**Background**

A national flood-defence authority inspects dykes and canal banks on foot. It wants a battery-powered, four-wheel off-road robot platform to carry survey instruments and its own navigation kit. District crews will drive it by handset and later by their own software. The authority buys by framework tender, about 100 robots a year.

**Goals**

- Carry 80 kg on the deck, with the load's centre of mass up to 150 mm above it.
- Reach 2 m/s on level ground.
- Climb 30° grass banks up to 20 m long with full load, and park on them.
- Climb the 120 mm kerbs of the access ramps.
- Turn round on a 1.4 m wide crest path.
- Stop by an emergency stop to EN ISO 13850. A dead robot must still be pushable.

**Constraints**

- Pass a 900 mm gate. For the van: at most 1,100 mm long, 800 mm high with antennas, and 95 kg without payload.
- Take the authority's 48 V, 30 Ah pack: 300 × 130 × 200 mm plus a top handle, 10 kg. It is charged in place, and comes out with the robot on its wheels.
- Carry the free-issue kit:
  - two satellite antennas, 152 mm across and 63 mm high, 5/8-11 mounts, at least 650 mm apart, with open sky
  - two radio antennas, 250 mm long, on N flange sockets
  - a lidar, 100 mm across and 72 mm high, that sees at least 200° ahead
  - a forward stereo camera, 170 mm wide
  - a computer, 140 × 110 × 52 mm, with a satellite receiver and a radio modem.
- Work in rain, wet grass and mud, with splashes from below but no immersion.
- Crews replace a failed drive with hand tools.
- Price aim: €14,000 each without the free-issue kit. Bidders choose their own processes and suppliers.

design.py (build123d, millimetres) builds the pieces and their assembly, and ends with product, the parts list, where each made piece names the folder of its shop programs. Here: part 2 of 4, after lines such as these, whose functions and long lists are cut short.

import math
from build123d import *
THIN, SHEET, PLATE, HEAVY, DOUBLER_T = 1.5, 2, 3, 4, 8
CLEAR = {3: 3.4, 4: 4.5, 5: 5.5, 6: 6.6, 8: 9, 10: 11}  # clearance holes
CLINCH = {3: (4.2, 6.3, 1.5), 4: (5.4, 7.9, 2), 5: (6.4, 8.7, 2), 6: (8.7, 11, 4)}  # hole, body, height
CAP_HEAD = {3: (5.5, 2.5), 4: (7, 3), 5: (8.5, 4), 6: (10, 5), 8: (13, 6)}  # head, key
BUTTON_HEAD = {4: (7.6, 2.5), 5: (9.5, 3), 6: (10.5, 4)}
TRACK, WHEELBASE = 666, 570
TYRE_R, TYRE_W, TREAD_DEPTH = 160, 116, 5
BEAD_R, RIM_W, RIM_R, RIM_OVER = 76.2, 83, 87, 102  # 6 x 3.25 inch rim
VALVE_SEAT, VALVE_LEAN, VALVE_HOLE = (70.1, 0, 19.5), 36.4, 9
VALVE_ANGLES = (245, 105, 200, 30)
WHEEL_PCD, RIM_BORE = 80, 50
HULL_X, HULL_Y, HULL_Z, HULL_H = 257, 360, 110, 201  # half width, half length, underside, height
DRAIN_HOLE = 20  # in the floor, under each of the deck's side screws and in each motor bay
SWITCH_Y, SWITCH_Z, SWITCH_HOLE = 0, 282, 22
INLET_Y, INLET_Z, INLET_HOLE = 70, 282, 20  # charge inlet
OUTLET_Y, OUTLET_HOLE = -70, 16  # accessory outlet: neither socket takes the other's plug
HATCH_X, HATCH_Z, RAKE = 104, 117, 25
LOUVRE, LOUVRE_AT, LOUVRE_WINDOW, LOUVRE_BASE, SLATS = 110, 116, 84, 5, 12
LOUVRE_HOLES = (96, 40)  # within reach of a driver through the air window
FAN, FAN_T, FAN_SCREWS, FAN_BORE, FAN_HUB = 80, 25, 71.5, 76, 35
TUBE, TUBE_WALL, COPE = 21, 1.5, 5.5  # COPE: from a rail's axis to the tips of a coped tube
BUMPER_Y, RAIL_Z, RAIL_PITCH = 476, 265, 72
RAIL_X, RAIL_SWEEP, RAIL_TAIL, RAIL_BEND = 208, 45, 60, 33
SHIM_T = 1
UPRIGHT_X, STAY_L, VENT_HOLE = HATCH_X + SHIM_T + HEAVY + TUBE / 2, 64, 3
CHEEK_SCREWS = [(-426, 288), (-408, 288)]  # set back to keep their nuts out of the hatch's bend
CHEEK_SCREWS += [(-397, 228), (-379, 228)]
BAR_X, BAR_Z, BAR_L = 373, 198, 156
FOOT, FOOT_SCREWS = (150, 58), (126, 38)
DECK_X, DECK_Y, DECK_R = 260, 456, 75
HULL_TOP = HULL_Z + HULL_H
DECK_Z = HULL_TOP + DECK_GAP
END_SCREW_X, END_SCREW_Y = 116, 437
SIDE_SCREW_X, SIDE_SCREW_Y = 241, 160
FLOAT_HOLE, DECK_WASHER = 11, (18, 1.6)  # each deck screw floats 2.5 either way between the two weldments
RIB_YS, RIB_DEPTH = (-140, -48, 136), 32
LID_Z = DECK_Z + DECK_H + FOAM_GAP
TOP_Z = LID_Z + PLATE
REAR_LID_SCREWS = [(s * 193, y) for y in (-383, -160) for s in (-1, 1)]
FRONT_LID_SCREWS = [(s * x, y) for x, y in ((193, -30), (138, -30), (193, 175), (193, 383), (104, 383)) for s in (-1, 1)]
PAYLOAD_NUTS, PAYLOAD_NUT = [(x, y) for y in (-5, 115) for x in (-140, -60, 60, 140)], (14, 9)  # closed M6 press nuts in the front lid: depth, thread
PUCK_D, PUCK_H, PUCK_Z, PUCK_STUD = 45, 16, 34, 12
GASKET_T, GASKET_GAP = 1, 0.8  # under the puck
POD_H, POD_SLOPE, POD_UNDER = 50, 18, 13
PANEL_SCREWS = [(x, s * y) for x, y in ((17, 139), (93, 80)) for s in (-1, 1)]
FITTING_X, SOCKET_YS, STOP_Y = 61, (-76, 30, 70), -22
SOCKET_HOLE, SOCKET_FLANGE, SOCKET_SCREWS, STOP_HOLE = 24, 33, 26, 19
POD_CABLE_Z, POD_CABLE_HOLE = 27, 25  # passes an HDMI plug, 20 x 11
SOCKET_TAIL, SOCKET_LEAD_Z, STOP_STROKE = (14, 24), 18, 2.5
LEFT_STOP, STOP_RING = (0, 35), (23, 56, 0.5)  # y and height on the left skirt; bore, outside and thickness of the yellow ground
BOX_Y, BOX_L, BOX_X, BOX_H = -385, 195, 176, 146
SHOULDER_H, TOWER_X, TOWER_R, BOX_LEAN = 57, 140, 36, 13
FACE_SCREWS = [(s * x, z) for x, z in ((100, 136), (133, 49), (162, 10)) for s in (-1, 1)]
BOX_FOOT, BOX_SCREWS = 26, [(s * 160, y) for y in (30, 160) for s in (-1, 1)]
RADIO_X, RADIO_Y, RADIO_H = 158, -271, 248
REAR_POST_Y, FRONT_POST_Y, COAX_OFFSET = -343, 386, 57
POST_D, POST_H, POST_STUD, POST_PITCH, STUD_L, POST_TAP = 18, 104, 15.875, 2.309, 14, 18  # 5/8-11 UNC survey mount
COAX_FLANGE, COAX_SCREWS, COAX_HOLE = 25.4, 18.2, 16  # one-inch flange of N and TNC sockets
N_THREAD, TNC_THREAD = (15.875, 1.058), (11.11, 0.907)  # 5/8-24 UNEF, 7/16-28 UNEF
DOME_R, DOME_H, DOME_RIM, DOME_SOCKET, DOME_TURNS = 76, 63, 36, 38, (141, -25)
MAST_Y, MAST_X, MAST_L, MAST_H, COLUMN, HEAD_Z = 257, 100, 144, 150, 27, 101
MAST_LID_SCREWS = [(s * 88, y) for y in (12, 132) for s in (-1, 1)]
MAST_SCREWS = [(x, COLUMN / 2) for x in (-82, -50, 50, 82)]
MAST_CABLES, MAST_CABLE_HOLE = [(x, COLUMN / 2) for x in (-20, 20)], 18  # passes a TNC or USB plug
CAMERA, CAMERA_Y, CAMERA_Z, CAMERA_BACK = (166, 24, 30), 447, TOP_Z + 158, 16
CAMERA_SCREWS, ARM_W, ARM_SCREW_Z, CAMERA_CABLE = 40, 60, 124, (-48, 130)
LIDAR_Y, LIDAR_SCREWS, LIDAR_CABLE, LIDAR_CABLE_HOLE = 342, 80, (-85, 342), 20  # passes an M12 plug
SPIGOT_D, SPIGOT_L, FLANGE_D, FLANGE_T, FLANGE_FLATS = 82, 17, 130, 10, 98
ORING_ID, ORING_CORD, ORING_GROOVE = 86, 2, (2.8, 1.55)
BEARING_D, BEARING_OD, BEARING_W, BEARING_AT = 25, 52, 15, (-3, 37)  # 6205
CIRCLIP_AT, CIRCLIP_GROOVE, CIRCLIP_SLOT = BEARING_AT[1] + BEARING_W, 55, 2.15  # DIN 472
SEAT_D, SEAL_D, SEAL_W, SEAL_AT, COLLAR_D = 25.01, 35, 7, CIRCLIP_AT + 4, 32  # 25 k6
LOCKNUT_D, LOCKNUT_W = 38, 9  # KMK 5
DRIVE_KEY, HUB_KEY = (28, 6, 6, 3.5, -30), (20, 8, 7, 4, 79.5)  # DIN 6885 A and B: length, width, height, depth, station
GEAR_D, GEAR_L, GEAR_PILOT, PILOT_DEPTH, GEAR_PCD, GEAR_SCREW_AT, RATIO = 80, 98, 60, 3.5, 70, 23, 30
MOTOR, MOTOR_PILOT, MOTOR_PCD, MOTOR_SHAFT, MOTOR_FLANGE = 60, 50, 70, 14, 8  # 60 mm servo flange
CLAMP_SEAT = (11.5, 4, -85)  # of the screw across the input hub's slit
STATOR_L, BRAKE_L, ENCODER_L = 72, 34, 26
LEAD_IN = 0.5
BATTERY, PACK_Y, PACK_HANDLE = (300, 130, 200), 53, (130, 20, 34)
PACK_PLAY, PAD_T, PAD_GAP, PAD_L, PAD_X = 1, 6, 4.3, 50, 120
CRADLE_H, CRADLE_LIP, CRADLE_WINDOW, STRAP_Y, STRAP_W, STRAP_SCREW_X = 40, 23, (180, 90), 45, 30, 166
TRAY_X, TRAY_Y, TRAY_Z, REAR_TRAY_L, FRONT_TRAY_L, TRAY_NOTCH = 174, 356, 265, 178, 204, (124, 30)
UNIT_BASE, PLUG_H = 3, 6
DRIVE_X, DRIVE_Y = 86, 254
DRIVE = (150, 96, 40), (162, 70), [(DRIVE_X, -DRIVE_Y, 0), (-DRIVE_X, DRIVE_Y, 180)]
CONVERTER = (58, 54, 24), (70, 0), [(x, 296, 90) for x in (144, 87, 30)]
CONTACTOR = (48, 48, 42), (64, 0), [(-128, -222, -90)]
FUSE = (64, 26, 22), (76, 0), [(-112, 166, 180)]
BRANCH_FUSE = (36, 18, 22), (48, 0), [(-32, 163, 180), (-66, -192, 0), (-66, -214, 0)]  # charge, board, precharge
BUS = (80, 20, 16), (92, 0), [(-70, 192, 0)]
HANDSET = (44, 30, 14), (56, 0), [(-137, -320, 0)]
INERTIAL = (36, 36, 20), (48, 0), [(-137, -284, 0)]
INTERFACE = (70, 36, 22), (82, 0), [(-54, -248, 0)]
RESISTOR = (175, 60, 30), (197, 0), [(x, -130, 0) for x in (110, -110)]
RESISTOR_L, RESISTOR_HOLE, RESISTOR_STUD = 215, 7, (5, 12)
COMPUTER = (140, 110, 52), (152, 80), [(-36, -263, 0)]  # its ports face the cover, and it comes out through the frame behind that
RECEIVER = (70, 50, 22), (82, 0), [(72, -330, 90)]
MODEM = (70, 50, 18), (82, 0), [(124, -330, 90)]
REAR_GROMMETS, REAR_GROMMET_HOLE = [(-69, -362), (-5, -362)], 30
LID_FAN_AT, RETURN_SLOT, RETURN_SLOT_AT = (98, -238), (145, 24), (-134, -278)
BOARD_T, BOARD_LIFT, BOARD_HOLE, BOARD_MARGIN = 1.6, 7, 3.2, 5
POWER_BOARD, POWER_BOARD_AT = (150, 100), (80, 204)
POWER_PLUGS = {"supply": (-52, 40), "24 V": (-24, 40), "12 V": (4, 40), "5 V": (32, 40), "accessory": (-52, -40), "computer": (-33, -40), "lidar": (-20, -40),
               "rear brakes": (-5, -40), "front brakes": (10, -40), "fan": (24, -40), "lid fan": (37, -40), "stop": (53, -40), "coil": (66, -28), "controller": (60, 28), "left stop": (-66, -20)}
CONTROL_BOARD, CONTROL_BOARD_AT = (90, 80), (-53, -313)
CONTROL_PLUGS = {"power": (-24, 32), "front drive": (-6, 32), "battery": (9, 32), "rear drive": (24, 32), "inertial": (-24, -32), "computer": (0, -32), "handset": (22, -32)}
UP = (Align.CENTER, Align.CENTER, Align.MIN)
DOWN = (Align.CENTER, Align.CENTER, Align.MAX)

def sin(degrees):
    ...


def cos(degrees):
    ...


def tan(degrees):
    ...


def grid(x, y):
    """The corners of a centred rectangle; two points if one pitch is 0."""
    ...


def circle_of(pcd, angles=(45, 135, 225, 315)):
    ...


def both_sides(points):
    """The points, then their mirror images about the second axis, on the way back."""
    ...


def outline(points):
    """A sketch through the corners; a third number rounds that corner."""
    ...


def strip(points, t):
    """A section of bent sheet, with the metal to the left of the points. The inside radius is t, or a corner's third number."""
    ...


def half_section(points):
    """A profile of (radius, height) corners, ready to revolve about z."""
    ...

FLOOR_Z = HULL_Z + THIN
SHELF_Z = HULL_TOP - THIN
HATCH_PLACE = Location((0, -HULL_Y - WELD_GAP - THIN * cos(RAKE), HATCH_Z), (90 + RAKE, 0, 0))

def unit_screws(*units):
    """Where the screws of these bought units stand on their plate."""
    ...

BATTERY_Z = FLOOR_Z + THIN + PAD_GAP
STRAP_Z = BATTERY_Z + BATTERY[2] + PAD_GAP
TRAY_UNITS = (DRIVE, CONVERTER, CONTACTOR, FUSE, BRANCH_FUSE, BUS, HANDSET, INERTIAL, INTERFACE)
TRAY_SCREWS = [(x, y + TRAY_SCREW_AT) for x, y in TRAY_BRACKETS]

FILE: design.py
VALVE_PLACE = Location(VALVE_SEAT, (0, -VALVE_LEAN, 0))


def make_rim():
    """Two pressed halves, welded back to back."""
    half = [(RIM_BORE / 2, 0), (62, 0, 4), (64, 15, 3), (BEAD_R, 24, 2), (BEAD_R, RIM_W / 2, 2), (RIM_R, RIM_W / 2, 4), (RIM_R, RIM_OVER / 2)]
    with BuildPart() as rim:
        revolve(Plane.XZ * strip(half, SHEET), Axis.Z)
        mirror(about=Plane.XY)
        with Locations(*circle_of(WHEEL_PCD)):
            Hole(CLEAR[10] / 2)
        with Locations(VALVE_PLACE):
            Hole(VALVE_HOLE / 2, 4)
    return rim.part


def make_valve():
    r = VALVE_HOLE / 2
    with BuildPart() as valve:
        revolve(half_section([(0, -2), (r + 0.5, -2), (r + 0.5, 0), (r, 0), (r, SHEET), (r + 0.5, SHEET), (r + 0.5, 8), (4, 22), (4.8, 22), (4.8, 34, 1.5), (0, 34)]), Axis.Z)
    return valve.part


# ---------------------------------------------------------------- bought: drive train

CLAMP_PLACE = Location(CLAMP_SEAT, (-90, 0, 0))


def make_gearbox_case():
    """Origin: the output face. Ring gear, bearings and motor adapter."""
    with BuildPart() as case:
        with Locations((0, 0, -GEAR_L)):
            Box(MOTOR, MOTOR, 32, align=UP)
            Cylinder(GEAR_D / 2, 32, align=UP, mode=Mode.INTERSECT)
        revolve(half_section([(0, 32 - GEAR_L), (GEAR_D / 2 - 1, 32 - GEAR_L), (GEAR_D / 2, 33 - GEAR_L), (GEAR_D / 2, 0), (GEAR_PILOT / 2 - 0.02, 0),
                              (GEAR_PILOT / 2 - 0.02, 2.5), (GEAR_PILOT / 2 - 0.5, 3), (0, 3)]), Axis.Z)
        revolve(half_section([(0, 3), (17.53, 3), (17.53, -29.9), (33, -29.9), (33, -62), (10.03, -62), (10.03, -70), (19, -70), (19, 4 - GEAR_L),
                              (MOTOR_PILOT / 2, 4 - GEAR_L), (MOTOR_PILOT / 2, -GEAR_L), (0, -GEAR_L)]), Axis.Z, mode=Mode.SUBTRACT)
        with Locations(*circle_of(GEAR_PCD)):
            Hole(3, 13)
        with Locations(*[(x, y, -GEAR_L) for x, y in circle_of(MOTOR_PCD)]):
            Hole(2.5, 11)
        with Locations(CLAMP_PLACE):
            Cylinder(4, MOTOR, align=UP, mode=Mode.SUBTRACT)
    return case.part


def make_gearbox_output():
    with BuildPart() as output:
        revolve(half_section([(10.5, 2), (17.5, 2), (17.5, -30), (30, -30), (30, -38), (0, -38), (0, -31), (10, -31), (10, 1.5)]), Axis.Z)
        with Locations((0, 0, 2)):
            Box(12.8, DRIVE_KEY[1], 32, align=(Align.MIN, Align.CENTER, Align.MAX), mode=Mode.SUBTRACT)
        with Locations((0, 0, -38)), PolarLocations(20.4, 3):
            Cylinder(12, 22, align=DOWN)
    return output.part


def make_gearbox_input():
    """Sun shaft and slit clamp hub."""
    with BuildPart() as sun:
        revolve(half_section([(0, -39), (8, -39), (8, -60.5), (12, -60.5), (12, -61.9), (10, -61.9), (10, -70.1), (16, -70.1), (16, -92), (MOTOR_SHAFT / 2 + LEAD_IN, -92),
                              (MOTOR_SHAFT / 2, LEAD_IN - 92), (MOTOR_SHAFT / 2, -67), (0, -67)]), Axis.Z)
        with Locations((12, 0, -92)):
            Box(12, 1.5, 14, align=UP, mode=Mode.SUBTRACT)
        with Locations(CLAMP_PLACE):
            CounterBoreHole(2, CLEAR[4] / 2, CLAMP_SEAT[1])
            Cylinder(3.75, MOTOR, align=UP, mode=Mode.SUBTRACT)
    return sun.part


MOTOR_PLUG_Y = MOTOR / 2 + 9


def motor_section(length, room):
    """A length of the motor's frame below z = 0, fluted for the flange screws, with its plug and the room inside."""
    with BuildPart() as frame:
        with BuildSketch():
            Rectangle(MOTOR, MOTOR)
            with GridLocations(MOTOR, MOTOR, 2, 2):
                RectangleRounded(21, 21, 5, mode=Mode.SUBTRACT)
        extrude(amount=-length)
        with Locations((0, MOTOR / 2, -length / 2)):
            Box(14, 2 * MOTOR_PLUG_Y - MOTOR, 18)
        revolve(half_section([(0, 0), *room, (0, room[-1][1])]), Axis.Z, mode=Mode.SUBTRACT)
    return frame.part


def make_motor_stator():
    with BuildPart() as stator:
        Box(MOTOR, MOTOR, MOTOR_FLANGE, align=DOWN)
        Cylinder(GEAR_D / 2, MOTOR_FLANGE, align=DOWN, mode=Mode.INTERSECT)
        Cylinder(MOTOR_PILOT / 2 - 0.02, 3, align=UP)
        add(motor_section(STATOR_L, [(5, 0), (5, -11.9), (25, -11.9), (25, -18), (15.5, -18), (15.5, -58), (25, -58), (25, -64.1), (5, -64.1), (5, -STATOR_L)]))
        Hole(MOTOR_SHAFT / 2 + 0.03)
        with Locations(*circle_of(MOTOR_PCD)):
            Hole(CLEAR[5] / 2)
    return stator.part


def make_motor_brake():
    return motor_section(BRAKE_L, [(9, 0), (9, -21.7), (23, -21.7), (23, -25.3), (9, -25.3), (9, -BRAKE_L)])


def make_motor_encoder():
    return motor_section(ENCODER_L, [(24, 0), (24, -14), (10, -14), (10, -16), (24, -16), (24, 2 - ENCODER_L)])


def make_motor_rotor():
    """Shaft, magnets, brake disc and code disc."""
    r, brake, code = MOTOR_SHAFT / 2, -STATOR_L - 22, -STATOR_L - BRAKE_L - 11
    with BuildPart() as rotor:
        revolve(half_section([(0, 30), (r - LEAD_IN, 30), (r, 30 - LEAD_IN), (r, -12), (10, -12), (10, -18), (15, -18), (15, -58), (10, -58), (10, -64), (r, -64), (r, brake),
                              (22, brake), (22, brake - 3), (4, brake - 3), (4, code), (17, code), (17, code - 2), (0, code - 2)]), Axis.Z)
    return rotor.part


def make_bearing_inner():
    with BuildPart() as ring:
        revolve(half_section([(BEARING_D / 2, 0, 1), (16.8, 0), (16.8, BEARING_W), (BEARING_D / 2, BEARING_W, 1)]), Axis.Z)
    return ring.part


def make_bearing_outer():
    with BuildPart() as ring:
        revolve(half_section([(16.85, 0.3), (22, 0.3), (22, 0), (BEARING_OD / 2, 0, 1), (BEARING_OD / 2, BEARING_W, 1), (22, BEARING_W), (22, BEARING_W - 0.3), (16.85, BEARING_W - 0.3)]), Axis.Z)
    return ring.part


def make_circlip():
    outer = CIRCLIP_GROOVE / 2
    with BuildPart() as ring:
        with BuildSketch():
            Circle(outer)
            with Locations((0, -0.9)):
                Circle(outer - 3.8, mode=Mode.SUBTRACT)
            with Locations((-6.5, -22.8), (6.5, -22.8)):
                Circle(3)
                Circle(1.25, mode=Mode.SUBTRACT)
            Rectangle(7.6, 2 * outer, align=(Align.CENTER, Align.MAX), mode=Mode.SUBTRACT)
        extrude(amount=2)
    return ring.part


def make_shaft_seal():
    """Origin: the air side, with its dust lip."""
    r, out, w = SEAL_D / 2, BEARING_OD / 2, SEAL_W
    with BuildPart() as seal:
        revolve(half_section([(out - 0.6, 0), (out, 0.7), (out, w - 0.7), (out - 0.6, w), (out - 2.4, w), (out - 2.4, 2), (r + 2.1, 2), (r + 2.6, w - 0.4), (r + 1.6, w - 0.4),
                              (r, 5), (r + 1.4, 1.6), (r, 0.7), (r, 0.3), (r + 1.5, 0)]), Axis.Z)
    return seal.part


def make_o_ring():
    with BuildPart() as ring:
        Torus((ORING_ID + ORING_CORD) / 2, ORING_CORD / 2)
    return ring.part


def make_locknut():
    r = LOCKNUT_D / 2
    with BuildPart() as nut:  # its locking insert and grub screw aren't drawn
        revolve(half_section([(BEARING_D / 2, 0), (16, 0), (r, -1.7), (r, -LOCKNUT_W), (BEARING_D / 2, -LOCKNUT_W)]), Axis.Z)
        with PolarLocations(r, 4):
            Box(4, 5, 2 * LOCKNUT_W, mode=Mode.SUBTRACT)
    return nut.part


def make_key(length, width, height, form):
    with BuildPart() as key:
        with BuildSketch():
            if form == "A":
                SlotOverall(length, width)
            else:
                Rectangle(length, width)
        extrude(amount=height)
        chamfer(key.edges().group_by(Axis.Z)[0] + key.edges().group_by(Axis.Z)[-1], 0.3)
    return key.part


# ---------------------------------------------------------------- bought: fittings

def make_louvre():
    # The front pulls off its base for a change of mat; they are drawn as one
    pitch, top = (LOUVRE - 8) / SLATS, LOUVRE / 2 - 8
    teeth = [p for k in range(SLATS) for p in ((top - k * pitch, 6.2), (top - (k + 1) * pitch, 10))]
    with BuildPart() as louvre:
        extrude(Plane.YZ * outline([(-LOUVRE / 2, 0), (LOUVRE / 2, 0), (LOUVRE / 2, 6), (top + 1, 10), (top, 10), *teeth]), LOUVRE / 2, both=True)
        Box(LOUVRE_WINDOW, LOUVRE_WINDOW, LOUVRE_BASE, align=UP, mode=Mode.SUBTRACT)
        for k in range(1, SLATS - 1):
            y = top - k * pitch
            extrude(Plane.YZ * outline([(y, 4), (y + 6.5, 4), (y + 6.5, 5.8), (y, 8.8)]), LOUVRE_WINDOW / 2, both=True, mode=Mode.SUBTRACT)
        with GridLocations(*LOUVRE_HOLES, 2, 2):
            Hole(2, LOUVRE_BASE)  # M4 inserts
    return louvre.part


def make_fan_frame():
    with BuildPart() as frame:
        with BuildSketch():
            RectangleRounded(FAN, FAN, 4)
            Circle(FAN_BORE / 2, mode=Mode.SUBTRACT)
            with GridLocations(FAN_SCREWS, FAN_SCREWS, 2, 2):
                Circle(CLEAR[4] / 2, mode=Mode.SUBTRACT)
        extrude(amount=FAN_T)
        Cylinder(FAN_HUB / 2, 3, align=UP)
        with PolarLocations(0, 2, angular_range=180):
            Box(FAN - 2, 4, 3, align=UP)
    return frame.part


def make_fan_rotor():
    with BuildPart() as rotor:
        with Locations((0, 0, 3.4)):
            Cylinder(FAN_HUB / 2, FAN_T - 4, align=UP)
        with PolarLocations(26, 7), Locations(Location((0, 0, 14), (45, 0, 0))):
            Box(21, 20, 1)
    return rotor.part


def make_tube_plug():
    """The fins of its slit shank grip the tube's bore."""
    r = TUBE / 2 - TUBE_WALL
    fins = [p for z in (-3, -6, -9) for p in ((r - 1, z), (r + 0.3, z), (r + 0.3, z - 0.4), (r - 1, z - 1))]
    with BuildPart() as plug:
        revolve(half_section([(0, 3.5), (6, 3.2), (TUBE / 2, 2, 1.5), (TUBE / 2, 0), (r - 1, 0), *fins, (r - 1, -12), (r - 2, -12), (r - 2, 1), (0, 2)]), Axis.Z)
        with PolarLocations(0, 2, angular_range=180):
            Box(TUBE, 1.5, 12, align=DOWN, mode=Mode.SUBTRACT)
    return plug.part


def make_puck_antenna():
    r = PUCK_D / 2
    with BuildPart() as puck:
        revolve(half_section([(0, PUCK_H), (11, PUCK_H, 12), (r, PUCK_H - 3.5, 1), (r, 0), (PUCK_STUD / 2, 0), (PUCK_STUD / 2, -12), (0, -12)]), Axis.Z)
    return puck.part


def make_puck_gasket():
    with BuildPart() as gasket:
        Cylinder(PUCK_D / 2 - 1, GASKET_T, align=DOWN)
        Hole(PUCK_STUD / 2)
    return gasket.part


def make_panel_socket():
    """Origin: the panel's face, under the cap's gasket. Its lead is potted in and leaves the tail sideways, so no plug stands in the pod."""
    with BuildPart() as socket:
        with BuildSketch(Plane.XY.offset(1.5)):
            RectangleRounded(SOCKET_FLANGE, SOCKET_FLANGE, 3.5)
            with GridLocations(SOCKET_SCREWS, SOCKET_SCREWS, 2, 2):
                Circle(CLEAR[3] / 2, mode=Mode.SUBTRACT)
        extrude(amount=2.5)
        revolve(half_section([(0, -10), (SOCKET_HOLE / 2 - 0.2, -10), (SOCKET_HOLE / 2 - 0.2, 2), (13.5, 2), (13.5, 20), (11, 20), (11, 12), (0, 12)]), Axis.Z)
        Cylinder(SOCKET_TAIL[0] / 2, SOCKET_TAIL[1], align=DOWN)
        with Locations((0, 0, 12)):
            Box(8, 15, 9, align=DOWN, mode=Mode.SUBTRACT)
    return socket.part


def make_socket_cap():
    """Gasket, tether and cap, moulded as one."""
    with BuildPart() as cap:
        with BuildSketch():
            RectangleRounded(SOCKET_FLANGE + 1, SOCKET_FLANGE + 1, 4)
            Circle(SOCKET_HOLE / 2, mode=Mode.SUBTRACT)
            with GridLocations(SOCKET_SCREWS, SOCKET_SCREWS, 2, 2):
                Circle(CLEAR[3] / 2, mode=Mode.SUBTRACT)
        extrude(amount=1.5)
        extrude(Plane.XZ * strip([(15, 0), (27, 0, 8), (27, 21, 8), (15, 21)], 1.5), 3, both=True)
        revolve(half_section([(0, 20), (13.5, 20), (13.5, 16), (16, 16), (16, 23, 2), (0, 23)]), Axis.Z)
        with Locations((-15, 0, 21.5)):
            Cylinder(5, 2)
    return cap.part


def make_stop_switch():
    with BuildPart() as switch:
        revolve(half_section([(0, -12), (STOP_HOLE / 2, -12), (STOP_HOLE / 2, 0), (11, 0), (11, 2), (9, 3), (9, 11), (5.05, 11), (5.05, 5 - STOP_STROKE), (0, 5 - STOP_STROKE)]), Axis.Z)
    return switch.part


def make_stop_button():
    with BuildPart() as button:
        revolve(half_section([(0, 5), (5, 5), (5, 15), (16, 15, 2), (16, 22, 3), (6, 24, 20), (0, 24)]), Axis.Z)
    return button.part


def make_main_switch():
    """Origin: the wall's inner face."""
    with BuildPart() as switch:
        revolve(half_section([(0, -24), (21, -24), (21, 0), (SWITCH_HOLE / 2, 0), (SWITCH_HOLE / 2, 10), (5.05, 10), (5.05, 0), (9.1, 0), (9.1, -6.1), (0, -6.1)]), Axis.Z)
        with Locations((-11, 0, -24), (11, 0, -24)):
            Cylinder(5, 10, align=DOWN)
    return switch.part


def make_switch_knob():
    with BuildPart() as knob:
        Cylinder(5, 11, align=UP)
        Cylinder(9, 6, align=DOWN)  # contact bridge
        with BuildSketch(Plane.XY.offset(11)):
            SlotOverall(20, 10)
        extrude(amount=16)
    return knob.part


def make_wall_socket(d, poles, pin):
    """Its female contacts lie deep in a keyed insulator."""
    r = d / 2
    with BuildPart() as socket:
        revolve(half_section([(0, -14), (r - 3, -14), (r - 3, -10), (r, -10), (r, 0), (r + 2, 0), (r + 2, 2), (r, 2), (r, 8), (r - 1.5, 8), (r - 1.5, -2), (r - 2.5, -2), (r - 2.5, 7), (0, 7)]), Axis.Z)
        with Locations((0, 0, 7)):
            with PolarLocations(0.4 * r, poles):
                Hole(pin / 2, 9)
            with Locations((0, r - 2.7)):
                Box(2, 1, 9, align=DOWN, mode=Mode.SUBTRACT)
    return socket.part


def make_inlet_cap(d):
    r = d / 2
    with BuildPart() as cap:
        revolve(half_section([(0, 8), (r, 8), (r, 2), (r + 2, 2), (r + 2, 10, 1.5), (0, 10)]), Axis.Z)
    return cap.part


def make_grommet(hole, bore, panel, flange):
    with BuildPart() as grommet:
        r, lip, edge = hole / 2, flange / 2, 0.16 * (flange - hole)
        revolve(half_section([(bore / 2, 2, 0.4), (lip, 2, 0.8), (lip, 0, edge), (r, 0), (r, -panel), (lip, -panel, edge), (lip, -panel - 2, 0.8), (bore / 2, -panel - 2, 0.4)]), Axis.Z)
    return grommet.part


def make_drain_grommet():
    """Its skin is slit, so that water runs out and spray stays outside."""
    with BuildPart() as grommet:
        add(make_grommet(DRAIN_HOLE, 15, THIN, 23))
        with Locations((0, 0, 2)):
            Cylinder(DRAIN_HOLE / 2, 0.8, align=DOWN)
    return grommet.part


# ---------------------------------------------------------------- bought: antennas and sensors

DOME_PLUG_Z = 18


def make_satellite_base():
    with BuildPart() as base:
        with BuildSketch(Plane.XZ):
            with BuildLine():
                Polyline((DOME_R - 2, DOME_RIM), (0, DOME_RIM), (0, STUD_L + 2), (POST_STUD / 2, STUD_L + 2), (POST_STUD / 2, 0), (17, 0))
                Spline((17, 0), (25, 13), (43, 23.5), (62, 30.5), (DOME_R - 2, DOME_RIM))
            make_face()
        revolve(axis=Axis.Z)
        with Locations((DOME_SOCKET, 0, DOME_PLUG_Z)):
            Cylinder(7, 10, align=UP)
            Cylinder(TNC_THREAD[0] / 2, 7, align=DOWN)
    return base.part


def make_satellite_band():
    with BuildPart() as band:
        revolve(half_section([(DOME_R - 6, 0), (DOME_R, 0, 1.5), (DOME_R, 4.5, 1.5), (DOME_R - 6, 4.5)]), Axis.Z)
    return band.part


def make_satellite_dome():
    r, high = DOME_R - 2, DOME_H - DOME_RIM - 4.5
    with BuildPart() as dome:
        with BuildSketch(Plane.XZ):
            with BuildLine():
                TangentArc((0, high), (r, 0), tangent=(1, 0))
                TangentArc((0, high - 2), (r - 3.5, 0), tangent=(1, 0))
                Line((0, high), (0, high - 2))
                Line((r, 0), (r - 3.5, 0))
            make_face()
        revolve(axis=Axis.Z)
    return dome.part


COAX_SEAT = 8  # a plug's nut stops this far above the panel


def make_coax_socket(thread):
    with BuildPart() as socket:
        with BuildSketch():
            RectangleRounded(COAX_FLANGE, COAX_FLANGE, 3)
            with GridLocations(COAX_SCREWS, COAX_SCREWS, 2, 2):
                Circle(CLEAR[3] / 2, mode=Mode.SUBTRACT)
        extrude(amount=2)
        revolve(half_section([(0, -7), (3, -7), (3, -3), (COAX_HOLE / 2 - 0.2, -3), (COAX_HOLE / 2 - 0.2, 1), (thread / 2 + 0.7, 1), (thread / 2 + 0.7, COAX_SEAT),
                              (thread / 2, COAX_SEAT), (thread / 2, COAX_SEAT + 7), (0, COAX_SEAT + 7)]), Axis.Z)
    return socket.part


PLUG_L, BOOT_L, ELBOW_H, ELBOW_OUT = 17, 9, 27, 11


def make_coax_plug():
    with BuildPart() as plug:
        revolve(half_section([(0, 8), (TNC_THREAD[0] / 2, 8), (TNC_THREAD[0] / 2, 0), (7.5, 0, 0.8), (7.5, 11), (5, 13), (5, PLUG_L), (0, PLUG_L)]), Axis.Z)
    return plug.part


def make_coax_elbow():
    with BuildPart() as plug:
        revolve(half_section([(0, 8), (TNC_THREAD[0] / 2, 8), (TNC_THREAD[0] / 2, 0), (9, 0, 1), (9, 14, 1), (6.5, 16), (6.5, ELBOW_H - 5), (0, ELBOW_H - 5)]), Axis.Z)
        with Locations((0, 0, ELBOW_H)):
            Box(11, 11, 10)
            Cylinder(3.5, ELBOW_OUT, rotation=(0, 90, 0), align=UP)
    return plug.part


def make_plug_boot():
    with BuildPart() as boot:
        Cone(3, 2.5, BOOT_L, align=UP)
    return boot.part


FERRULE_H = 62


def make_radio_ferrule():
    with BuildPart() as ferrule:
        revolve(half_section([(0, 8), (N_THREAD[0] / 2, 8), (N_THREAD[0] / 2, 0), (10, 0, 1), (10, 12, 1), (8, 12), (8, 19), (11.2, 19, 1), (11.2, 29), (10.6, 30), (11.2, 31),
                              (11.2, 49), (10.6, 50), (11.2, 51), (11.2, FERRULE_H, 1), (0, FERRULE_H)]), Axis.Z)
    return ferrule.part


def make_radio_antenna():
    top = RADIO_H - FERRULE_H
    with BuildPart() as tube:
        revolve(half_section([(8, 0), (9.8, 0), (9.8, top - 17), (10.7, top - 17), (10.7, top, 1.5), (0, top), (0, top - 3), (8, top - 3)]), Axis.Z)
    return tube.part


def make_stereo_camera():
    """Origin: the middle of its back; it looks along z, with y downward."""
    with BuildPart() as camera:
        with BuildSketch():
            SlotOverall(*CAMERA[:2])
        extrude(amount=CAMERA_BACK)
        fillet(camera.edges().group_by(Axis.Z)[0], 3)
        with Locations(Location((0, CAMERA[1] / 2, CAMERA_BACK / 2), (90, 0, 0))), GridLocations(CAMERA_SCREWS, 0, 2, 1):
            Hole(2, 8)
    return camera.part


def make_camera_bezel():
    depth = CAMERA[2] - CAMERA_BACK
    with BuildPart() as bezel:
        with BuildSketch():
            SlotOverall(CAMERA[0] + 4, CAMERA[1])
        extrude(amount=depth)
        fillet(bezel.edges().group_by(Axis.Z)[-1], 2)
        with Locations((0, 0, depth)), GridLocations(60, 0, 3, 1):
            Hole(7, 2)  # lenses
    return bezel.part


def make_lidar():
    with BuildPart() as lidar:  # stands under the sensor housing's overhang
        revolve(half_section([(0, 0), (50, 0), (50, 24), (48, 25), (48, 58), (50, 59), (50, 72, 5), (0, 72)]), Axis.Z)
        with GridLocations(LIDAR_SCREWS, 0, 2, 1):
            Hole(2.5, 10)
    return lidar.part


# ---------------------------------------------------------------- bought: electrical units

DRIVE_PLUGS = {"plus": (-58, 30), "minus": (-40, 30), "resistor": (-15, 30), "brakes": (20, 30), "can": (50, 30)}
MOTOR_PORTS, MOTOR_PORT_Z = (52, 35, 18), 22  # power, brake and encoder of each channel
CONTACTOR_PLUGS = {"in": (-13, 0), "out": (13, 0), "coil": (0, -15)}
FUSE_PLUGS = {"in": (-22, 0), "out": (22, 0)}
BRANCH_PLUGS = {"in": (-11, 0), "out": (11, 0)}
BUS_PLUGS = {"battery": (10, 0), "rear": (-10, 0), "front": (-30, 0), "board": (30, 0)}
RESISTOR_PLUGS = {"plug": (0, 20)}
INTERFACE_PLUGS = {"lidar": (-24, 0), "network": (0, 0), "supply": (24, 0)}
HANDSET_PLUGS = {"bus": (-12, 0), "antenna": (12, 0)}
KIT_PLUGS = {"data": (-24, -10), "first": (0, 12), "second": (22, 12)}
ONE_PLUG = {"plug": (0, 0)}
COMPUTER_PLUGS = {"receiver": (58, -30), "modem": (58, 30)}
COMPUTER_PORTS, COMPUTER_PORT_Z = (-57, -41, -25, -9, 15, 31, 47), 24
BATTERY_PLUGS = {"plus": (-128, 14), "minus": (-100, 14), "charge": (-80, -14), "can": (120, 0)}


def cased_unit(unit, plugs, corner=3):
    """A case on its base plate, with a plug or terminal on top for each lead."""
    (length, width, height), pitches, _ = unit
    with BuildPart() as case:
        with BuildSketch():
            RectangleRounded(pitches[0] + 10, width, 3)
            with Locations(*grid(*pitches)):
                Circle(CLEAR[4] / 2, mode=Mode.SUBTRACT)
        extrude(amount=UNIT_BASE)
        with BuildSketch():
            RectangleRounded(length, width, corner)
        extrude(amount=height)
        with Locations(*[(x, y, height) for x, y in plugs.values()]):
            Box(12, 10, PLUG_H, align=UP)
    return case.part


def make_servo_drive():
    length, width, height = DRIVE[0]
    with BuildPart() as drive:
        add(cased_unit(DRIVE, DRIVE_PLUGS))
        with Locations((0, -14, height)), GridLocations(0, 8, 1, 7):
            Box(length, 5, 16, mode=Mode.SUBTRACT)
        with Locations(*[(s * x, -width / 2, MOTOR_PORT_Z) for x in MOTOR_PORTS for s in (-1, 1)]):
            Box(14, 2 * PLUG_H, 12)
    return drive.part


def make_converter():
    length, width, height = CONVERTER[0]
    with BuildPart() as converter:
        add(cased_unit(CONVERTER, ONE_PLUG))
        with Locations(*[(0, s * y, height) for y in (10, 16, 22) for s in (-1, 1)]):
            Box(length, 3, 12, mode=Mode.SUBTRACT)
    return converter.part

def make_contactor():
    return cased_unit(CONTACTOR, CONTACTOR_PLUGS, 20)


def make_main_fuse():
    return cased_unit(FUSE, FUSE_PLUGS)


def make_bus_bar():
    return cased_unit(BUS, BUS_PLUGS)


def make_branch_fuse():
    return cased_unit(BRANCH_FUSE, BRANCH_PLUGS)


def make_lidar_interface():
    return cased_unit(INTERFACE, INTERFACE_PLUGS)


def make_braking_resistor():
    (_, width, _), pitches, _ = RESISTOR
    with BuildPart() as resistor:
        add(cased_unit(RESISTOR, RESISTOR_PLUGS))
        Box(RESISTOR_L, width, UNIT_BASE, align=UP)
        with Locations(*grid(*pitches)):
            Hole(RESISTOR_HOLE / 2)
    return resistor.part


def make_handset_receiver():
    return cased_unit(HANDSET, HANDSET_PLUGS)


def make_inertial_unit():
    return cased_unit(INERTIAL, ONE_PLUG)


def make_satellite_receiver():
    return cased_unit(RECEIVER, KIT_PLUGS)


def make_radio_modem():
    return cased_unit(MODEM, KIT_PLUGS)


def make_computer():
    length, width, height = COMPUTER[0]
    with BuildPart() as computer:
        add(cased_unit(COMPUTER, COMPUTER_PLUGS))
        with Locations((-22, 0, height)), GridLocations(0, 8, 1, 13):
            Box(length, 5, 20, mode=Mode.SUBTRACT)
        with Locations(*[(x, -width / 2, COMPUTER_PORT_Z) for x in COMPUTER_PORTS]):
            Box(13, 2 * PLUG_H, 10)
    return computer.part


def make_battery():
    length, width, height = PACK_HANDLE
    with BuildPart() as battery:
        Box(*BATTERY, align=UP)
        fillet(battery.edges(), 4)
        extrude(Plane.XZ * strip(both_sides([(length / 2, BATTERY[2]), (length / 2, BATTERY[2] + height)]), 6), width / 2, both=True)
        with Locations(*[(x, y, BATTERY[2]) for x, y in BATTERY_PLUGS.values()]):
            Cylinder(9, PLUG_H, align=UP)
    return battery.part


# ---------------------------------------------------------------- standard fasteners

def shank(d, length):
    return [(d / 2, 0), (d / 2, 0.4 - length), (d / 2 - 0.4, -length), (0, -length)]


def make_cap_screw(d, length):
    head, key = CAP_HEAD[d]
    with BuildPart() as screw:
        revolve(half_section([(0, d), (0.45 * head, d), (head / 2, 0.9 * d), (head / 2, 0), *shank(d, length)]), Axis.Z)
        with BuildSketch(Plane.XY.offset(d)):
            RegularPolygon(key / 2, 6, major_radius=False)
        extrude(amount=-0.55 * d, mode=Mode.SUBTRACT)
    return screw.part


def make_button_screw(d, length):
    (head, key), high = BUTTON_HEAD[d], 0.55 * d
    with BuildPart() as screw:
        with BuildSketch(Plane.XZ):
            with BuildLine():
                Polyline((head / 2, 0.08 * d), (head / 2, 0), *shank(d, length), (0, high), (0.42 * d, high))
                RadiusArc((0.42 * d, high), (head / 2, 0.08 * d), d)
            make_face()
        revolve(axis=Axis.Z)
        with BuildSketch(Plane.XY.offset(high)):
            RegularPolygon(key / 2, 6, major_radius=False)
        extrude(amount=-0.35 * d, mode=Mode.SUBTRACT)
    return screw.part


def make_hex_bolt(length):
    with BuildPart() as bolt:  # M10
        with BuildSketch(Plane.XY.offset(-length)):
            RegularPolygon(8, 6, major_radius=False)
        extrude(amount=length + 6.4)
        revolve(half_section([(0, 6.4), (7.8, 6.4), (9.5, 5.3), (9.5, 0), *shank(10, length)]), Axis.Z, mode=Mode.INTERSECT)
    return bolt.part


def make_washer(bore, outside, thickness):
    with BuildPart() as washer:
        Cylinder(outside / 2, thickness, align=UP)
        Hole(bore / 2)
    return washer.part


def make_deck_screw():
    """Origin: under its captive washer."""
    outside, thickness = DECK_WASHER
    with BuildPart() as screw:
        with Locations((0, 0, thickness)):
            add(make_cap_screw(6, 16))
        Cylinder(outside / 2, thickness, align=UP)
    return screw.part


def make_clinch_stud():
    """Origin: its head, which lies flush in the floor's underside."""
    d, length = RESISTOR_STUD
    with BuildPart() as stud:
        Cylinder(d / 2, length, align=UP)
        chamfer(stud.edges().sort_by(Axis.Z)[-1], 0.6)
    return stud.part


def make_flange_nut():
    with BuildPart() as nut:  # DIN 6923, M5
        add(make_panel_nut(5, 8, 5))
        Cylinder(5.9, 1, align=UP)
        Hole(2.5)
    return nut.part


def make_clinch_nut(d):
    hole, body, height = CLINCH[d]
    with BuildPart() as nut:
        Cylinder(body / 2, height, align=UP)
        Cylinder(hole / 2, 0.9, align=DOWN)
        Hole(d / 2)
    return nut.part


def make_payload_nut():
    """Closed below, so that no water passes the lid."""
    (hole, body, _), (depth, tapped) = CLINCH[6], PAYLOAD_NUT
    with BuildPart() as nut:
        revolve(half_section([(3, -0.9), (hole / 2, -0.9), (hole / 2, 0), (body / 2, 0), (body / 2, depth), (0, depth), (0, tapped), (3, tapped)]), Axis.Z)
    return nut.part


def make_standoff():
    with BuildPart() as standoff:
        Cylinder(CLINCH[3][0] / 2, PLATE + BOARD_LIFT, align=UP)
        Hole(1.5)
    return standoff.part


def make_panel_nut(d, flats, height):
    with BuildPart() as nut:
        with BuildSketch():
            RegularPolygon(flats / 2, 6, major_radius=False)
            Circle(d / 2, mode=Mode.SUBTRACT)
        extrude(amount=height)
    return nut.part


# ---------------------------------------------------------------- places

FLIP = Rot(180, 0, 0)
BOTH = [Rot(0, 0, 0), Rot(0, 0, 180)]  # rear and front, or right and left


def each(places, *moves):
    return [place * move for place in places for move in moves]


def on(places, points, z=0, down=False):
    """Seats at these points of each place; down turns them over."""
    return each(places, *[Location((x, y, z), (180 * down, 0, 0)) for x, y in points])


def behind(screws, grip):
    """The seats of their nuts."""
    return on(screws, [(0, 0)], -grip, True)


def facing(origin, x_dir, z_dir):
    return Location(Plane(origin, x_dir=x_dir, z_dir=z_dir))


def on_cheeks(gap, thickness):
    """The places of the plates that lie so far off the hatches' cheeks."""
    return each(BOTH, *[facing((x, 0, 0), (0, 1, 0), (1, 0, 0)) for x in (HATCH_X + gap, -HATCH_X - gap - thickness)])


def unit_places(unit, z):
    return [Location((x, y, z), (0, 0, turn)) for x, y, turn in unit[2]]


WHEELS = {"rear right": (1, -1), "front right": (1, 1), "front left": (-1, 1), "rear left": (-1, -1)}
AXES = [facing((s * HULL_X, e * WHEELBASE / 2, TYRE_R), (0, s, 0), (s, 0, 0)) for s, e in WHEELS.values()]
AXLES = [axis * Rot(0, 0, angle) for axis, angle in zip(AXES, VALVE_ANGLES)]
RIMS = each(AXLES, Pos(0, 0, TRACK / 2 - HULL_X))
BEARINGS = each(AXES, *[Pos(0, 0, z) for z in BEARING_AT])
GEARBOXES = each(AXES, Pos(0, 0, -SPIGOT_L))
MOTORS = each(GEARBOXES, Pos(0, 0, -GEAR_L))

HATCHES = each(BOTH, HATCH_PLACE)
LOUVRES = each(HATCHES, Pos(0, LOUVRE_AT))
FAN_PLACE = LOUVRES[0] * Pos(0, 0, -THIN - FAN_T)
FANS = {"fan": FAN_PLACE, "lid fan": Pos(*LID_FAN_AT, LID_Z - FAN_T)}
FAN_SEATS = on(FANS.values(), grid(FAN_SCREWS, FAN_SCREWS), 0, True)
RAILS = each(BOTH, *[Pos(0, -BUMPER_Y, z) for z in (RAIL_Z, RAIL_Z - RAIL_PITCH)])
RAIL_ENDS = each(RAILS, *[facing((s * (RAIL_X + RAIL_TAIL * cos(RAIL_SWEEP)), RAIL_TAIL * sin(RAIL_SWEEP), 0), (0, 0, 1), (s * cos(RAIL_SWEEP), sin(RAIL_SWEEP), 0)) for s in (1, -1)])
UPRIGHTS = each(BOTH, *[facing((s * UPRIGHT_X, -BUMPER_Y, RAIL_Z), (0, 0, -1), (-1, 0, 0)) for s in (1, -1)])
STAYS = each(BOTH, *[facing((s * UPRIGHT_X, -BUMPER_Y, RAIL_Z), (0, 1, 0), (1, 0, 0)) for s in (1, -1)])
CHEEK_SEATS = each(BOTH, *[Location((s * (HATCH_X + SHIM_T + HEAVY), y, z), (0, s * 90, 0)) for s in (1, -1) for y, z in CHEEK_SCREWS])
BARS = each(BOTH, Location((BAR_X, 0, BAR_Z), (0, 0, 90)))
FEET = each(BOTH, facing((HULL_X, 0, BAR_Z), (0, 1, 0), (1, 0, 0)))
FOOT_SEATS = on(FEET, grid(*FOOT_SCREWS), HEAVY)
TUBE_ENDS = RAIL_ENDS + each(STAYS, Location((STAY_L, 0, 0), (0, 90, 0))) + each(BARS, *[Location((s * BAR_L / 2, 0, 0), (0, s * 90, 0)) for s in (1, -1)])
SWITCH_PLACE = facing((SHEET - HULL_X, SWITCH_Y, SWITCH_Z), (0, 1, 0), (-1, 0, 0))
INLET, OUTLET = [Location((-HULL_X, y, INLET_Z), (0, -90, 0)) for y in (INLET_Y, OUTLET_Y)]

TRAY_TOP = TRAY_Z + PLATE
BOARD_Z = TRAY_TOP + BOARD_LIFT
PACK_PLACE = Pos(0, PACK_Y)
STRAP_SEATS = on([PACK_PLACE], grid(2 * STRAP_SCREW_X, 2 * STRAP_Y), FLOOR_Z + CRADLE_H + SHEET)
PADS = [PACK_PLACE * Pos(i * PAD_X, j * STRAP_Y, z) for z in (FLOOR_Z + THIN, STRAP_Z - PAD_T) for j in (-1, 1) for i in (-1, 1)]
TRAY_SEATS = on(BOTH, TRAY_SCREWS, TRAY_TOP)
UNIT_SEATS = on([Pos()], unit_screws(*TRAY_UNITS), TRAY_TOP + UNIT_BASE)
KIT_SEATS = on([Pos()], unit_screws(COMPUTER, RECEIVER, MODEM), TOP_Z + UNIT_BASE)

CORNERS = [Location((i * (DECK_X - DECK_R), j * (DECK_Y - DECK_R), DECK_Z), (0, 0, 90 * k - 90)) for k, (i, j) in enumerate(WHEELS.values())]
END_SEATS = on(BOTH, [(s * END_SCREW_X, -END_SCREW_Y) for s in (-1, 1)], SHELF_Z, True)
SIDE_SEATS = on(BOTH, [(SIDE_SCREW_X, s * SIDE_SCREW_Y) for s in (-1, 1)], HULL_TOP - SHEET, True)
LID_SEATS = on([Pos()], REAR_LID_SCREWS + FRONT_LID_SCREWS, TOP_Z)
PUCK_PLACE = Location((0, -DECK_Y - GASKET_GAP, DECK_Z + PUCK_Z), (90, 0, 0))
POD_TOP = Location((DECK_X, 0, DECK_Z + POD_H), (0, POD_SLOPE, 0))
PANEL_SEATS = on([POD_TOP], PANEL_SCREWS, SHEET)
SOCKETS = on([POD_TOP], [(FITTING_X, y) for y in SOCKET_YS], SHEET)
SOCKET_SEATS = on(SOCKETS, grid(SOCKET_SCREWS, SOCKET_SCREWS), 4)
STOP_PLACE = POD_TOP * Pos(FITTING_X, STOP_Y, SHEET)
STOPS = [STOP_PLACE, Location((-DECK_X, LEFT_STOP[0], DECK_Z + LEFT_STOP[1]), (0, -90, 0))]

FACE_PLACE = Location((0, BOX_Y, TOP_Z), (90, 0, 0))
FACE_SEATS = on([FACE_PLACE], FACE_SCREWS)
BOX_SEATS = on([Pos(0, BOX_Y)], BOX_SCREWS, LID_Z, True)
MAST_PLACE = Pos(0, MAST_Y, TOP_Z)
MAST_SEATS = on([MAST_PLACE], MAST_SCREWS, -PLATE, True)
MAST_LID_SEATS = on([MAST_PLACE], MAST_LID_SCREWS, MAST_H + SHEET)
ARM_SEATS = on([Location((0, MAST_Y + MAST_L + PLATE, TOP_Z + ARM_SCREW_Z), (-90, 0, 0))], grid(CAMERA_SCREWS, 0))
CAMERA_PLACE = Location((0, CAMERA_Y, CAMERA_Z), (-90, 0, 0))
POSTS = [Pos(0, REAR_POST_Y, TOP_Z + BOX_H), Pos(0, FRONT_POST_Y, TOP_Z + MAST_H + SHEET)]
DOMES = [post * Location((0, 0, POST_H), (0, 0, turn)) for post, turn in zip(POSTS, DOME_TURNS)]
TNC_SOCKETS = [POSTS[0] * Pos(0, COAX_OFFSET), POSTS[1] * Pos(0, -COAX_OFFSET)]
N_SOCKETS = [Pos(s * RADIO_X, RADIO_Y, TOP_Z + SHOULDER_H) for s in (-1, 1)]
COAX_SEATS = on(N_SOCKETS + TNC_SOCKETS, grid(COAX_SCREWS, COAX_SCREWS), 2)
PLUGS = [*on(DOMES, [(DOME_SOCKET, 0)], DOME_PLUG_Z, True), TNC_SOCKETS[1] * Pos(0, 0, COAX_SEAT)]
ELBOW_PLACE = TNC_SOCKETS[0] * Location((0, 0, COAX_SEAT), (0, 0, 228))
BOOTS = [*each(PLUGS, Pos(0, 0, PLUG_L)), ELBOW_PLACE * Location((ELBOW_OUT, 0, ELBOW_H), (0, 90, 0))]



def spot(place, x=0, y=0, z=0):
    return (place * Pos(x, y, z)).position


def axis_of(place):
    return [round(v, 6) for v in spot(place, z=1) - spot(place)]


def cable(d, colour, *corners):
    """A cable through the corners, bent at 3.4 diameters."""
    spots = [Vector(c) for c in corners]
    ways = [(b - a).normalized() for a, b in zip(spots, spots[1:])]
    through = [(spots[0], ways[0])]
    for corner, a, b in zip(spots[1:], ways, ways[1:]):
        back = 3.4 * d * tan(a.get_angle(b) / 2)
        through += [(corner - a * back, a), (corner + b * back, b)]
    return {"d": d, "finish": f"{colour} plastic", "through": [["chassis", list(p), list(w)] for p, w in [*through, (spots[-1], ways[-1])]]}


def rise(start, level, *via):
    """Straight up or down from a plug to a level, and on along it."""
    return [start, (start.X, start.Y, level), *[(x, y, level) for x, y in via]]


def fall(end, level, *via):
    return rise(end, level, *reversed(via))[::-1]


def arch(d, colour, start, end, level, *via):
    return cable(d, colour, *rise(start, level, *via), *fall(end, level))


def plugs_of(unit, plugs, z=TRAY_TOP, k=0):
    return {name: spot(unit_places(unit, z)[k], x, y, unit[0][2] + PLUG_H) for name, (x, y) in plugs.items()}


def forward(x):
    """A lane beside the pack's window, under the deck's edge."""
    return [(x, RIB_YS[0] - 20), (x, RIB_YS[-1] + 4)]


def backward(x):
    return forward(x)[::-1]


def harness():
    # The leads to the pack, the lids, the fans and the connector plate are cut 300 longer, as service loops that aren't drawn
    # Leads end in keyed plugs, which pass every hole before its grommet goes in; on the boards they are drawn to the middle of the header
    power = {name: Vector(POWER_BOARD_AT[0] + x, POWER_BOARD_AT[1] + y, BOARD_Z + BOARD_T) for name, (x, y) in POWER_PLUGS.items()}
    control = {name: Vector(CONTROL_BOARD_AT[0] + x, CONTROL_BOARD_AT[1] + y, BOARD_Z + BOARD_T) for name, (x, y) in CONTROL_PLUGS.items()}
    pack = {name: spot(PACK_PLACE, x, y, BATTERY_Z + BATTERY[2] + PLUG_H) for name, (x, y) in BATTERY_PLUGS.items()}
    rear, front = (plugs_of(DRIVE, DRIVE_PLUGS, k=k) for k in (0, 1))
    rear_resistor, front_resistor = (plugs_of(RESISTOR, RESISTOR_PLUGS, FLOOR_Z, k)["plug"] for k in (0, 1))
    charge_fuse, board_fuse, precharge_fuse = (plugs_of(BRANCH_FUSE, BRANCH_PLUGS, k=k) for k in range(3))
    contactor, fuse, bus = plugs_of(CONTACTOR, CONTACTOR_PLUGS), plugs_of(FUSE, FUSE_PLUGS), plugs_of(BUS, BUS_PLUGS)
    handset, interface = plugs_of(HANDSET, HANDSET_PLUGS), plugs_of(INTERFACE, INTERFACE_PLUGS)
    receiver, modem, computer = plugs_of(RECEIVER, KIT_PLUGS, TOP_Z), plugs_of(MODEM, KIT_PLUGS, TOP_Z), plugs_of(COMPUTER, COMPUTER_PLUGS, TOP_Z)
    switch_in, switch_out = (spot(SWITCH_PLACE, x, 0, -34) for x in (11, -11))
    pod_z = DECK_Z + POD_CABLE_Z

    def from_port(k, grommet, dx, dy, level):
        x, y = REAR_GROMMETS[grommet][0] + dx, REAR_GROMMETS[grommet][1] + dy
        return [spot(unit_places(COMPUTER, TOP_Z)[0], COMPUTER_PORTS[k], -COMPUTER[0][1] / 2 - PLUG_H, COMPUTER_PORT_Z), (x, y, TOP_Z + COMPUTER_PORT_Z), (x, y, level)]

    def into_pod(y):
        return [(225, y, pod_z), (279, y, pod_z), spot(POD_TOP, FITTING_X - SOCKET_TAIL[0] / 2, y, SHEET - SOCKET_LEAD_Z)]

    cables = [
        arch(6.5, "red", pack["plus"], fuse["in"], 346),
        cable(6.5, "red", *rise(fuse["out"], 319, (-195, 140)), (-195, switch_in.Y, SWITCH_Z), switch_in),
        cable(6.5, "red", switch_out, (-195, switch_out.Y, SWITCH_Z), *fall(contactor["in"], 339, (-195, -200))),
        arch(6.5, "red", contactor["out"], rear["plus"], 339),
        arch(6.5, "red", contactor["out"], front["plus"], 347, *forward(-184), (-150, 205)),
        arch(6.5, "black", pack["minus"], bus["battery"], 346),
        arch(6.5, "black", bus["rear"], rear["minus"], 338, (-150, 185), *backward(-184), (-20, -165)),
        arch(6.5, "black", bus["front"], front["minus"], 337),
        cable(5, "orange", spot(INLET, z=-14), (-215, INLET_Y, INLET_Z), *fall(charge_fuse["out"], 314, (-205, 150))),
        arch(5, "orange", pack["charge"], charge_fuse["in"], 346, (-75, 100)),
        cable(5, "grey", spot(OUTLET, z=-14), (-206, OUTLET_Y, INLET_Z), *fall(power["accessory"], 325, (-206, -35), (-206, 136), (-20, 136))),
        arch(5, "red", contactor["in"], board_fuse["in"], 334),
        arch(5, "red", contactor["out"], precharge_fuse["in"], 334),
        arch(3, "red", board_fuse["out"], power["supply"] + (-4, 0), 308, (0, -170), *forward(182)),
        arch(2, "orange", precharge_fuse["out"], power["supply"] + (4, 0), 304, (0, -176), *forward(182)),
        arch(3, "black", bus["board"], power["supply"], 314),
        arch(3, "yellow", contactor["coil"], power["coil"], 328, (-130, -172), *forward(182)),
        cable(5, "white", *rise(rear_resistor, 240), (rear["resistor"].X, -150, 290), *fall(rear["resistor"], 343, (rear["resistor"].X, -150))),
        cable(5, "white", *rise(front_resistor, 240, (-184, -80)), *fall(front["resistor"], 332, (-184, 100), (-184, 180), (-120, 210))),
        *[arch(5, "grey", plugs_of(CONVERTER, ONE_PLUG, k=k)["plug"], power[rail], 317) for k, rail in enumerate(("5 V", "12 V", "24 V"))],
        arch(4, "yellow", power["rear brakes"], rear["brakes"], 333, *backward(187)),
        arch(4, "yellow", power["front brakes"], front["brakes"], 355),
        arch(4, "grey", power["controller"], control["power"], 322, *backward(187), (0, -200)),
        arch(4, "violet", control["rear drive"], rear["can"], 329),
        arch(4, "violet", control["front drive"], front["can"], 344, *forward(-192), (-192, 200)),
        arch(4, "violet", pack["can"], control["battery"], 338, (192, PACK_Y), (192, -250)),
        arch(3, "grey", plugs_of(INERTIAL, ONE_PLUG)["plug"], control["inertial"], 308),
        arch(3, "grey", handset["bus"], control["handset"], 303),
        cable(3, "black", spot(PUCK_PLACE, z=-12), *fall(handset["antenna"], DECK_Z + PUCK_Z, (0, -410), (-110, -385))),
        cable(3, "black", spot(FAN_PLACE, 36, 22), spot(FAN_PLACE, 36, 22, -50), *fall(power["fan"], 317, (36, -335), (182, -315), *forward(182)[1:])),
        cable(3, "black", spot(FANS["lid fan"], 36, 22), *fall(power["lid fan"], 344, (134, -216), *forward(182))),
        arch(3, "red", power["lidar"], interface["supply"], 312, *backward(187), (0, -185)),
        cable(4, "yellow", *rise(power["stop"], 348, (198, 140), (198, STOP_Y)), spot(POD_TOP, -32, STOP_Y, -26), spot(POD_TOP, FITTING_X, STOP_Y, -26), spot(STOP_PLACE, z=-12)),
        cable(4, "yellow", spot(STOPS[1], z=-12), (-214, LEFT_STOP[0], DECK_Z + LEFT_STOP[1]), *fall(power["left stop"], 326, (-214, 144), (-20, 144))),
    ]
    for motor, (s, e) in zip(MOTORS, WHEELS.values()):  # down through the tray's notch, and back under it
        stations = (-STATOR_L / 2, -STATOR_L - BRAKE_L / 2, -STATOR_L - BRAKE_L - ENCODER_L / 2)
        for port, station, d, colour, under in zip(MOTOR_PORTS, stations, (8, 4, 6), ("orange", "yellow", "green"), (232, 244, 222)):
            x, y, z, drop = s * port - e * DRIVE_X, e * (DRIVE_Y + DRIVE[0][1] / 2 + PLUG_H), TRAY_TOP + MOTOR_PORT_Z, e * (TRAY_Y - TRAY_NOTCH[1] / 2)
            cables.append(cable(d, colour, (x, y, z), (x, drop, z), *fall(spot(motor, 0, MOTOR_PLUG_Y, station), under, (x, drop))))
    (camera_x, mast_y), (coax_x, _) = [(x, MAST_Y + y) for x, y in MAST_CABLES]
    port_x, port_z = CAMERA_CABLE[0], TOP_Z + CAMERA_CABLE[1]
    coax_down = (REAR_GROMMETS[1][0] + 5, REAR_GROMMETS[1][1] - 5)
    rear_plug, front_plug, front_socket, elbow = (spot(boot, z=BOOT_L) for boot in BOOTS)
    return cables + [
        cable(5, "red", *from_port(3, 0, 5, -5, 351), *fall(power["computer"], 351, *forward(184))),
        cable(4, "grey", *from_port(2, 0, 4, 5, 345), *fall(control["computer"], 310)),
        cable(4, "black", *from_port(1, 0, -4, 5, 358), *[(x, y, 358) for x, y in forward(-182)], (camera_x, mast_y, 358), (camera_x, mast_y, port_z), (port_x, 320, port_z), (port_x, 414, port_z),
              (port_x, 436, CAMERA_Z), (port_x, CAMERA_Y, CAMERA_Z)),
        cable(5, "blue", *from_port(0, 0, -5, -5, 330), *fall(interface["network"], 330)),
        cable(5, "black", *rise(interface["lidar"], 353, *forward(-193), (-150, 300), LIDAR_CABLE), (*LIDAR_CABLE, TOP_Z + 20), (-50, LIDAR_Y, TOP_Z + 20)),
        *[cable(5, "blue", *from_port(4 + k, 1, dx, dy, 358), (194 - 6 * k, -200, 358), (194 - 6 * k, y, 358), *into_pod(y))
          for k, (y, (dx, dy)) in enumerate(zip(SOCKET_YS, ((-5, -5), (-4, 5), (5, 5))))],
        arch(3, "grey", computer["receiver"], receiver["data"], TOP_Z + 75),
        arch(3, "grey", computer["modem"], modem["data"], TOP_Z + 75),
        cable(3, "#b9826a", *rise(receiver["first"], TOP_Z + 100), *fall(spot(TNC_SOCKETS[0], z=-7), TOP_Z + 100)),
        cable(3, "#b9826a", *rise(receiver["second"], TOP_Z + 60, coax_down), *[(x, y, 359) for x, y in (coax_down, *forward(-187), (coax_x, mast_y))],
              *fall(spot(TNC_SOCKETS[1], z=-7), TOP_Z + 120, (coax_x, mast_y))),
        arch(2.5, "#b9826a", modem["first"], spot(N_SOCKETS[0], z=-7), TOP_Z + 37, (52, -275), (52, -204), (-130, -204)),
        arch(2.5, "#b9826a", modem["second"], spot(N_SOCKETS[1], z=-7), TOP_Z + 37),
        cable(4, "#b9826a", *rise(rear_plug, elbow.Z), elbow),
        arch(4, "#b9826a", front_plug, front_socket, (front_plug.Z + front_socket.Z) / 2),
    ]


# ---------------------------------------------------------------- lists of the product

X, Y, Z, MINUS_X, MINUS_Y, MINUS_Z = [1, 0, 0], [0, 1, 0], [0, 0, 1], [-1, 0, 0], [0, -1, 0], [0, 0, -1]


def copies(name, count, first=1):
    return [f"{name}-{k}" for k in range(first, first + count)]


def lot(name, count, k):
    """The k-th set of so many copies, from 1."""
    return copies(name, count, count * (k - 1) + 1)


def against(way):
    return [-v for v in way]


def put(names, way=None, travel=40):
    return {"put": [names] if isinstance(names, str) else names, **({"from": way, "travel": travel} if way else {})}


def group(name, way, travel, *steps):
    return [{"group": name, "steps": list(steps)}, put("@" + name, way, travel)]


def joined(how, host, *names):
    return [[name, host, how] for name in names]


def thread(male, d, pitch, start, end, at=(0, 0)):
    return {"male": male, "d": d, "pitch": pitch, "from": [*at, start], "to": [*at, end]}


def made(material, finish, *names, **more):
    return {name: {"folder": name.lower().replace(" ", "_"), "material": material, "finish": finish, **more} for name in names}


def bought(name, material, finish, grams, *threads, **more):
    return {"bought": name, "material": material, "finish": finish, "grams": grams, **({"threads": list(threads)} if threads else {}), **more}


def stainless(name):
    return {"bought": name, "material": "stainless steel 304", "finish": "stainless steel"}
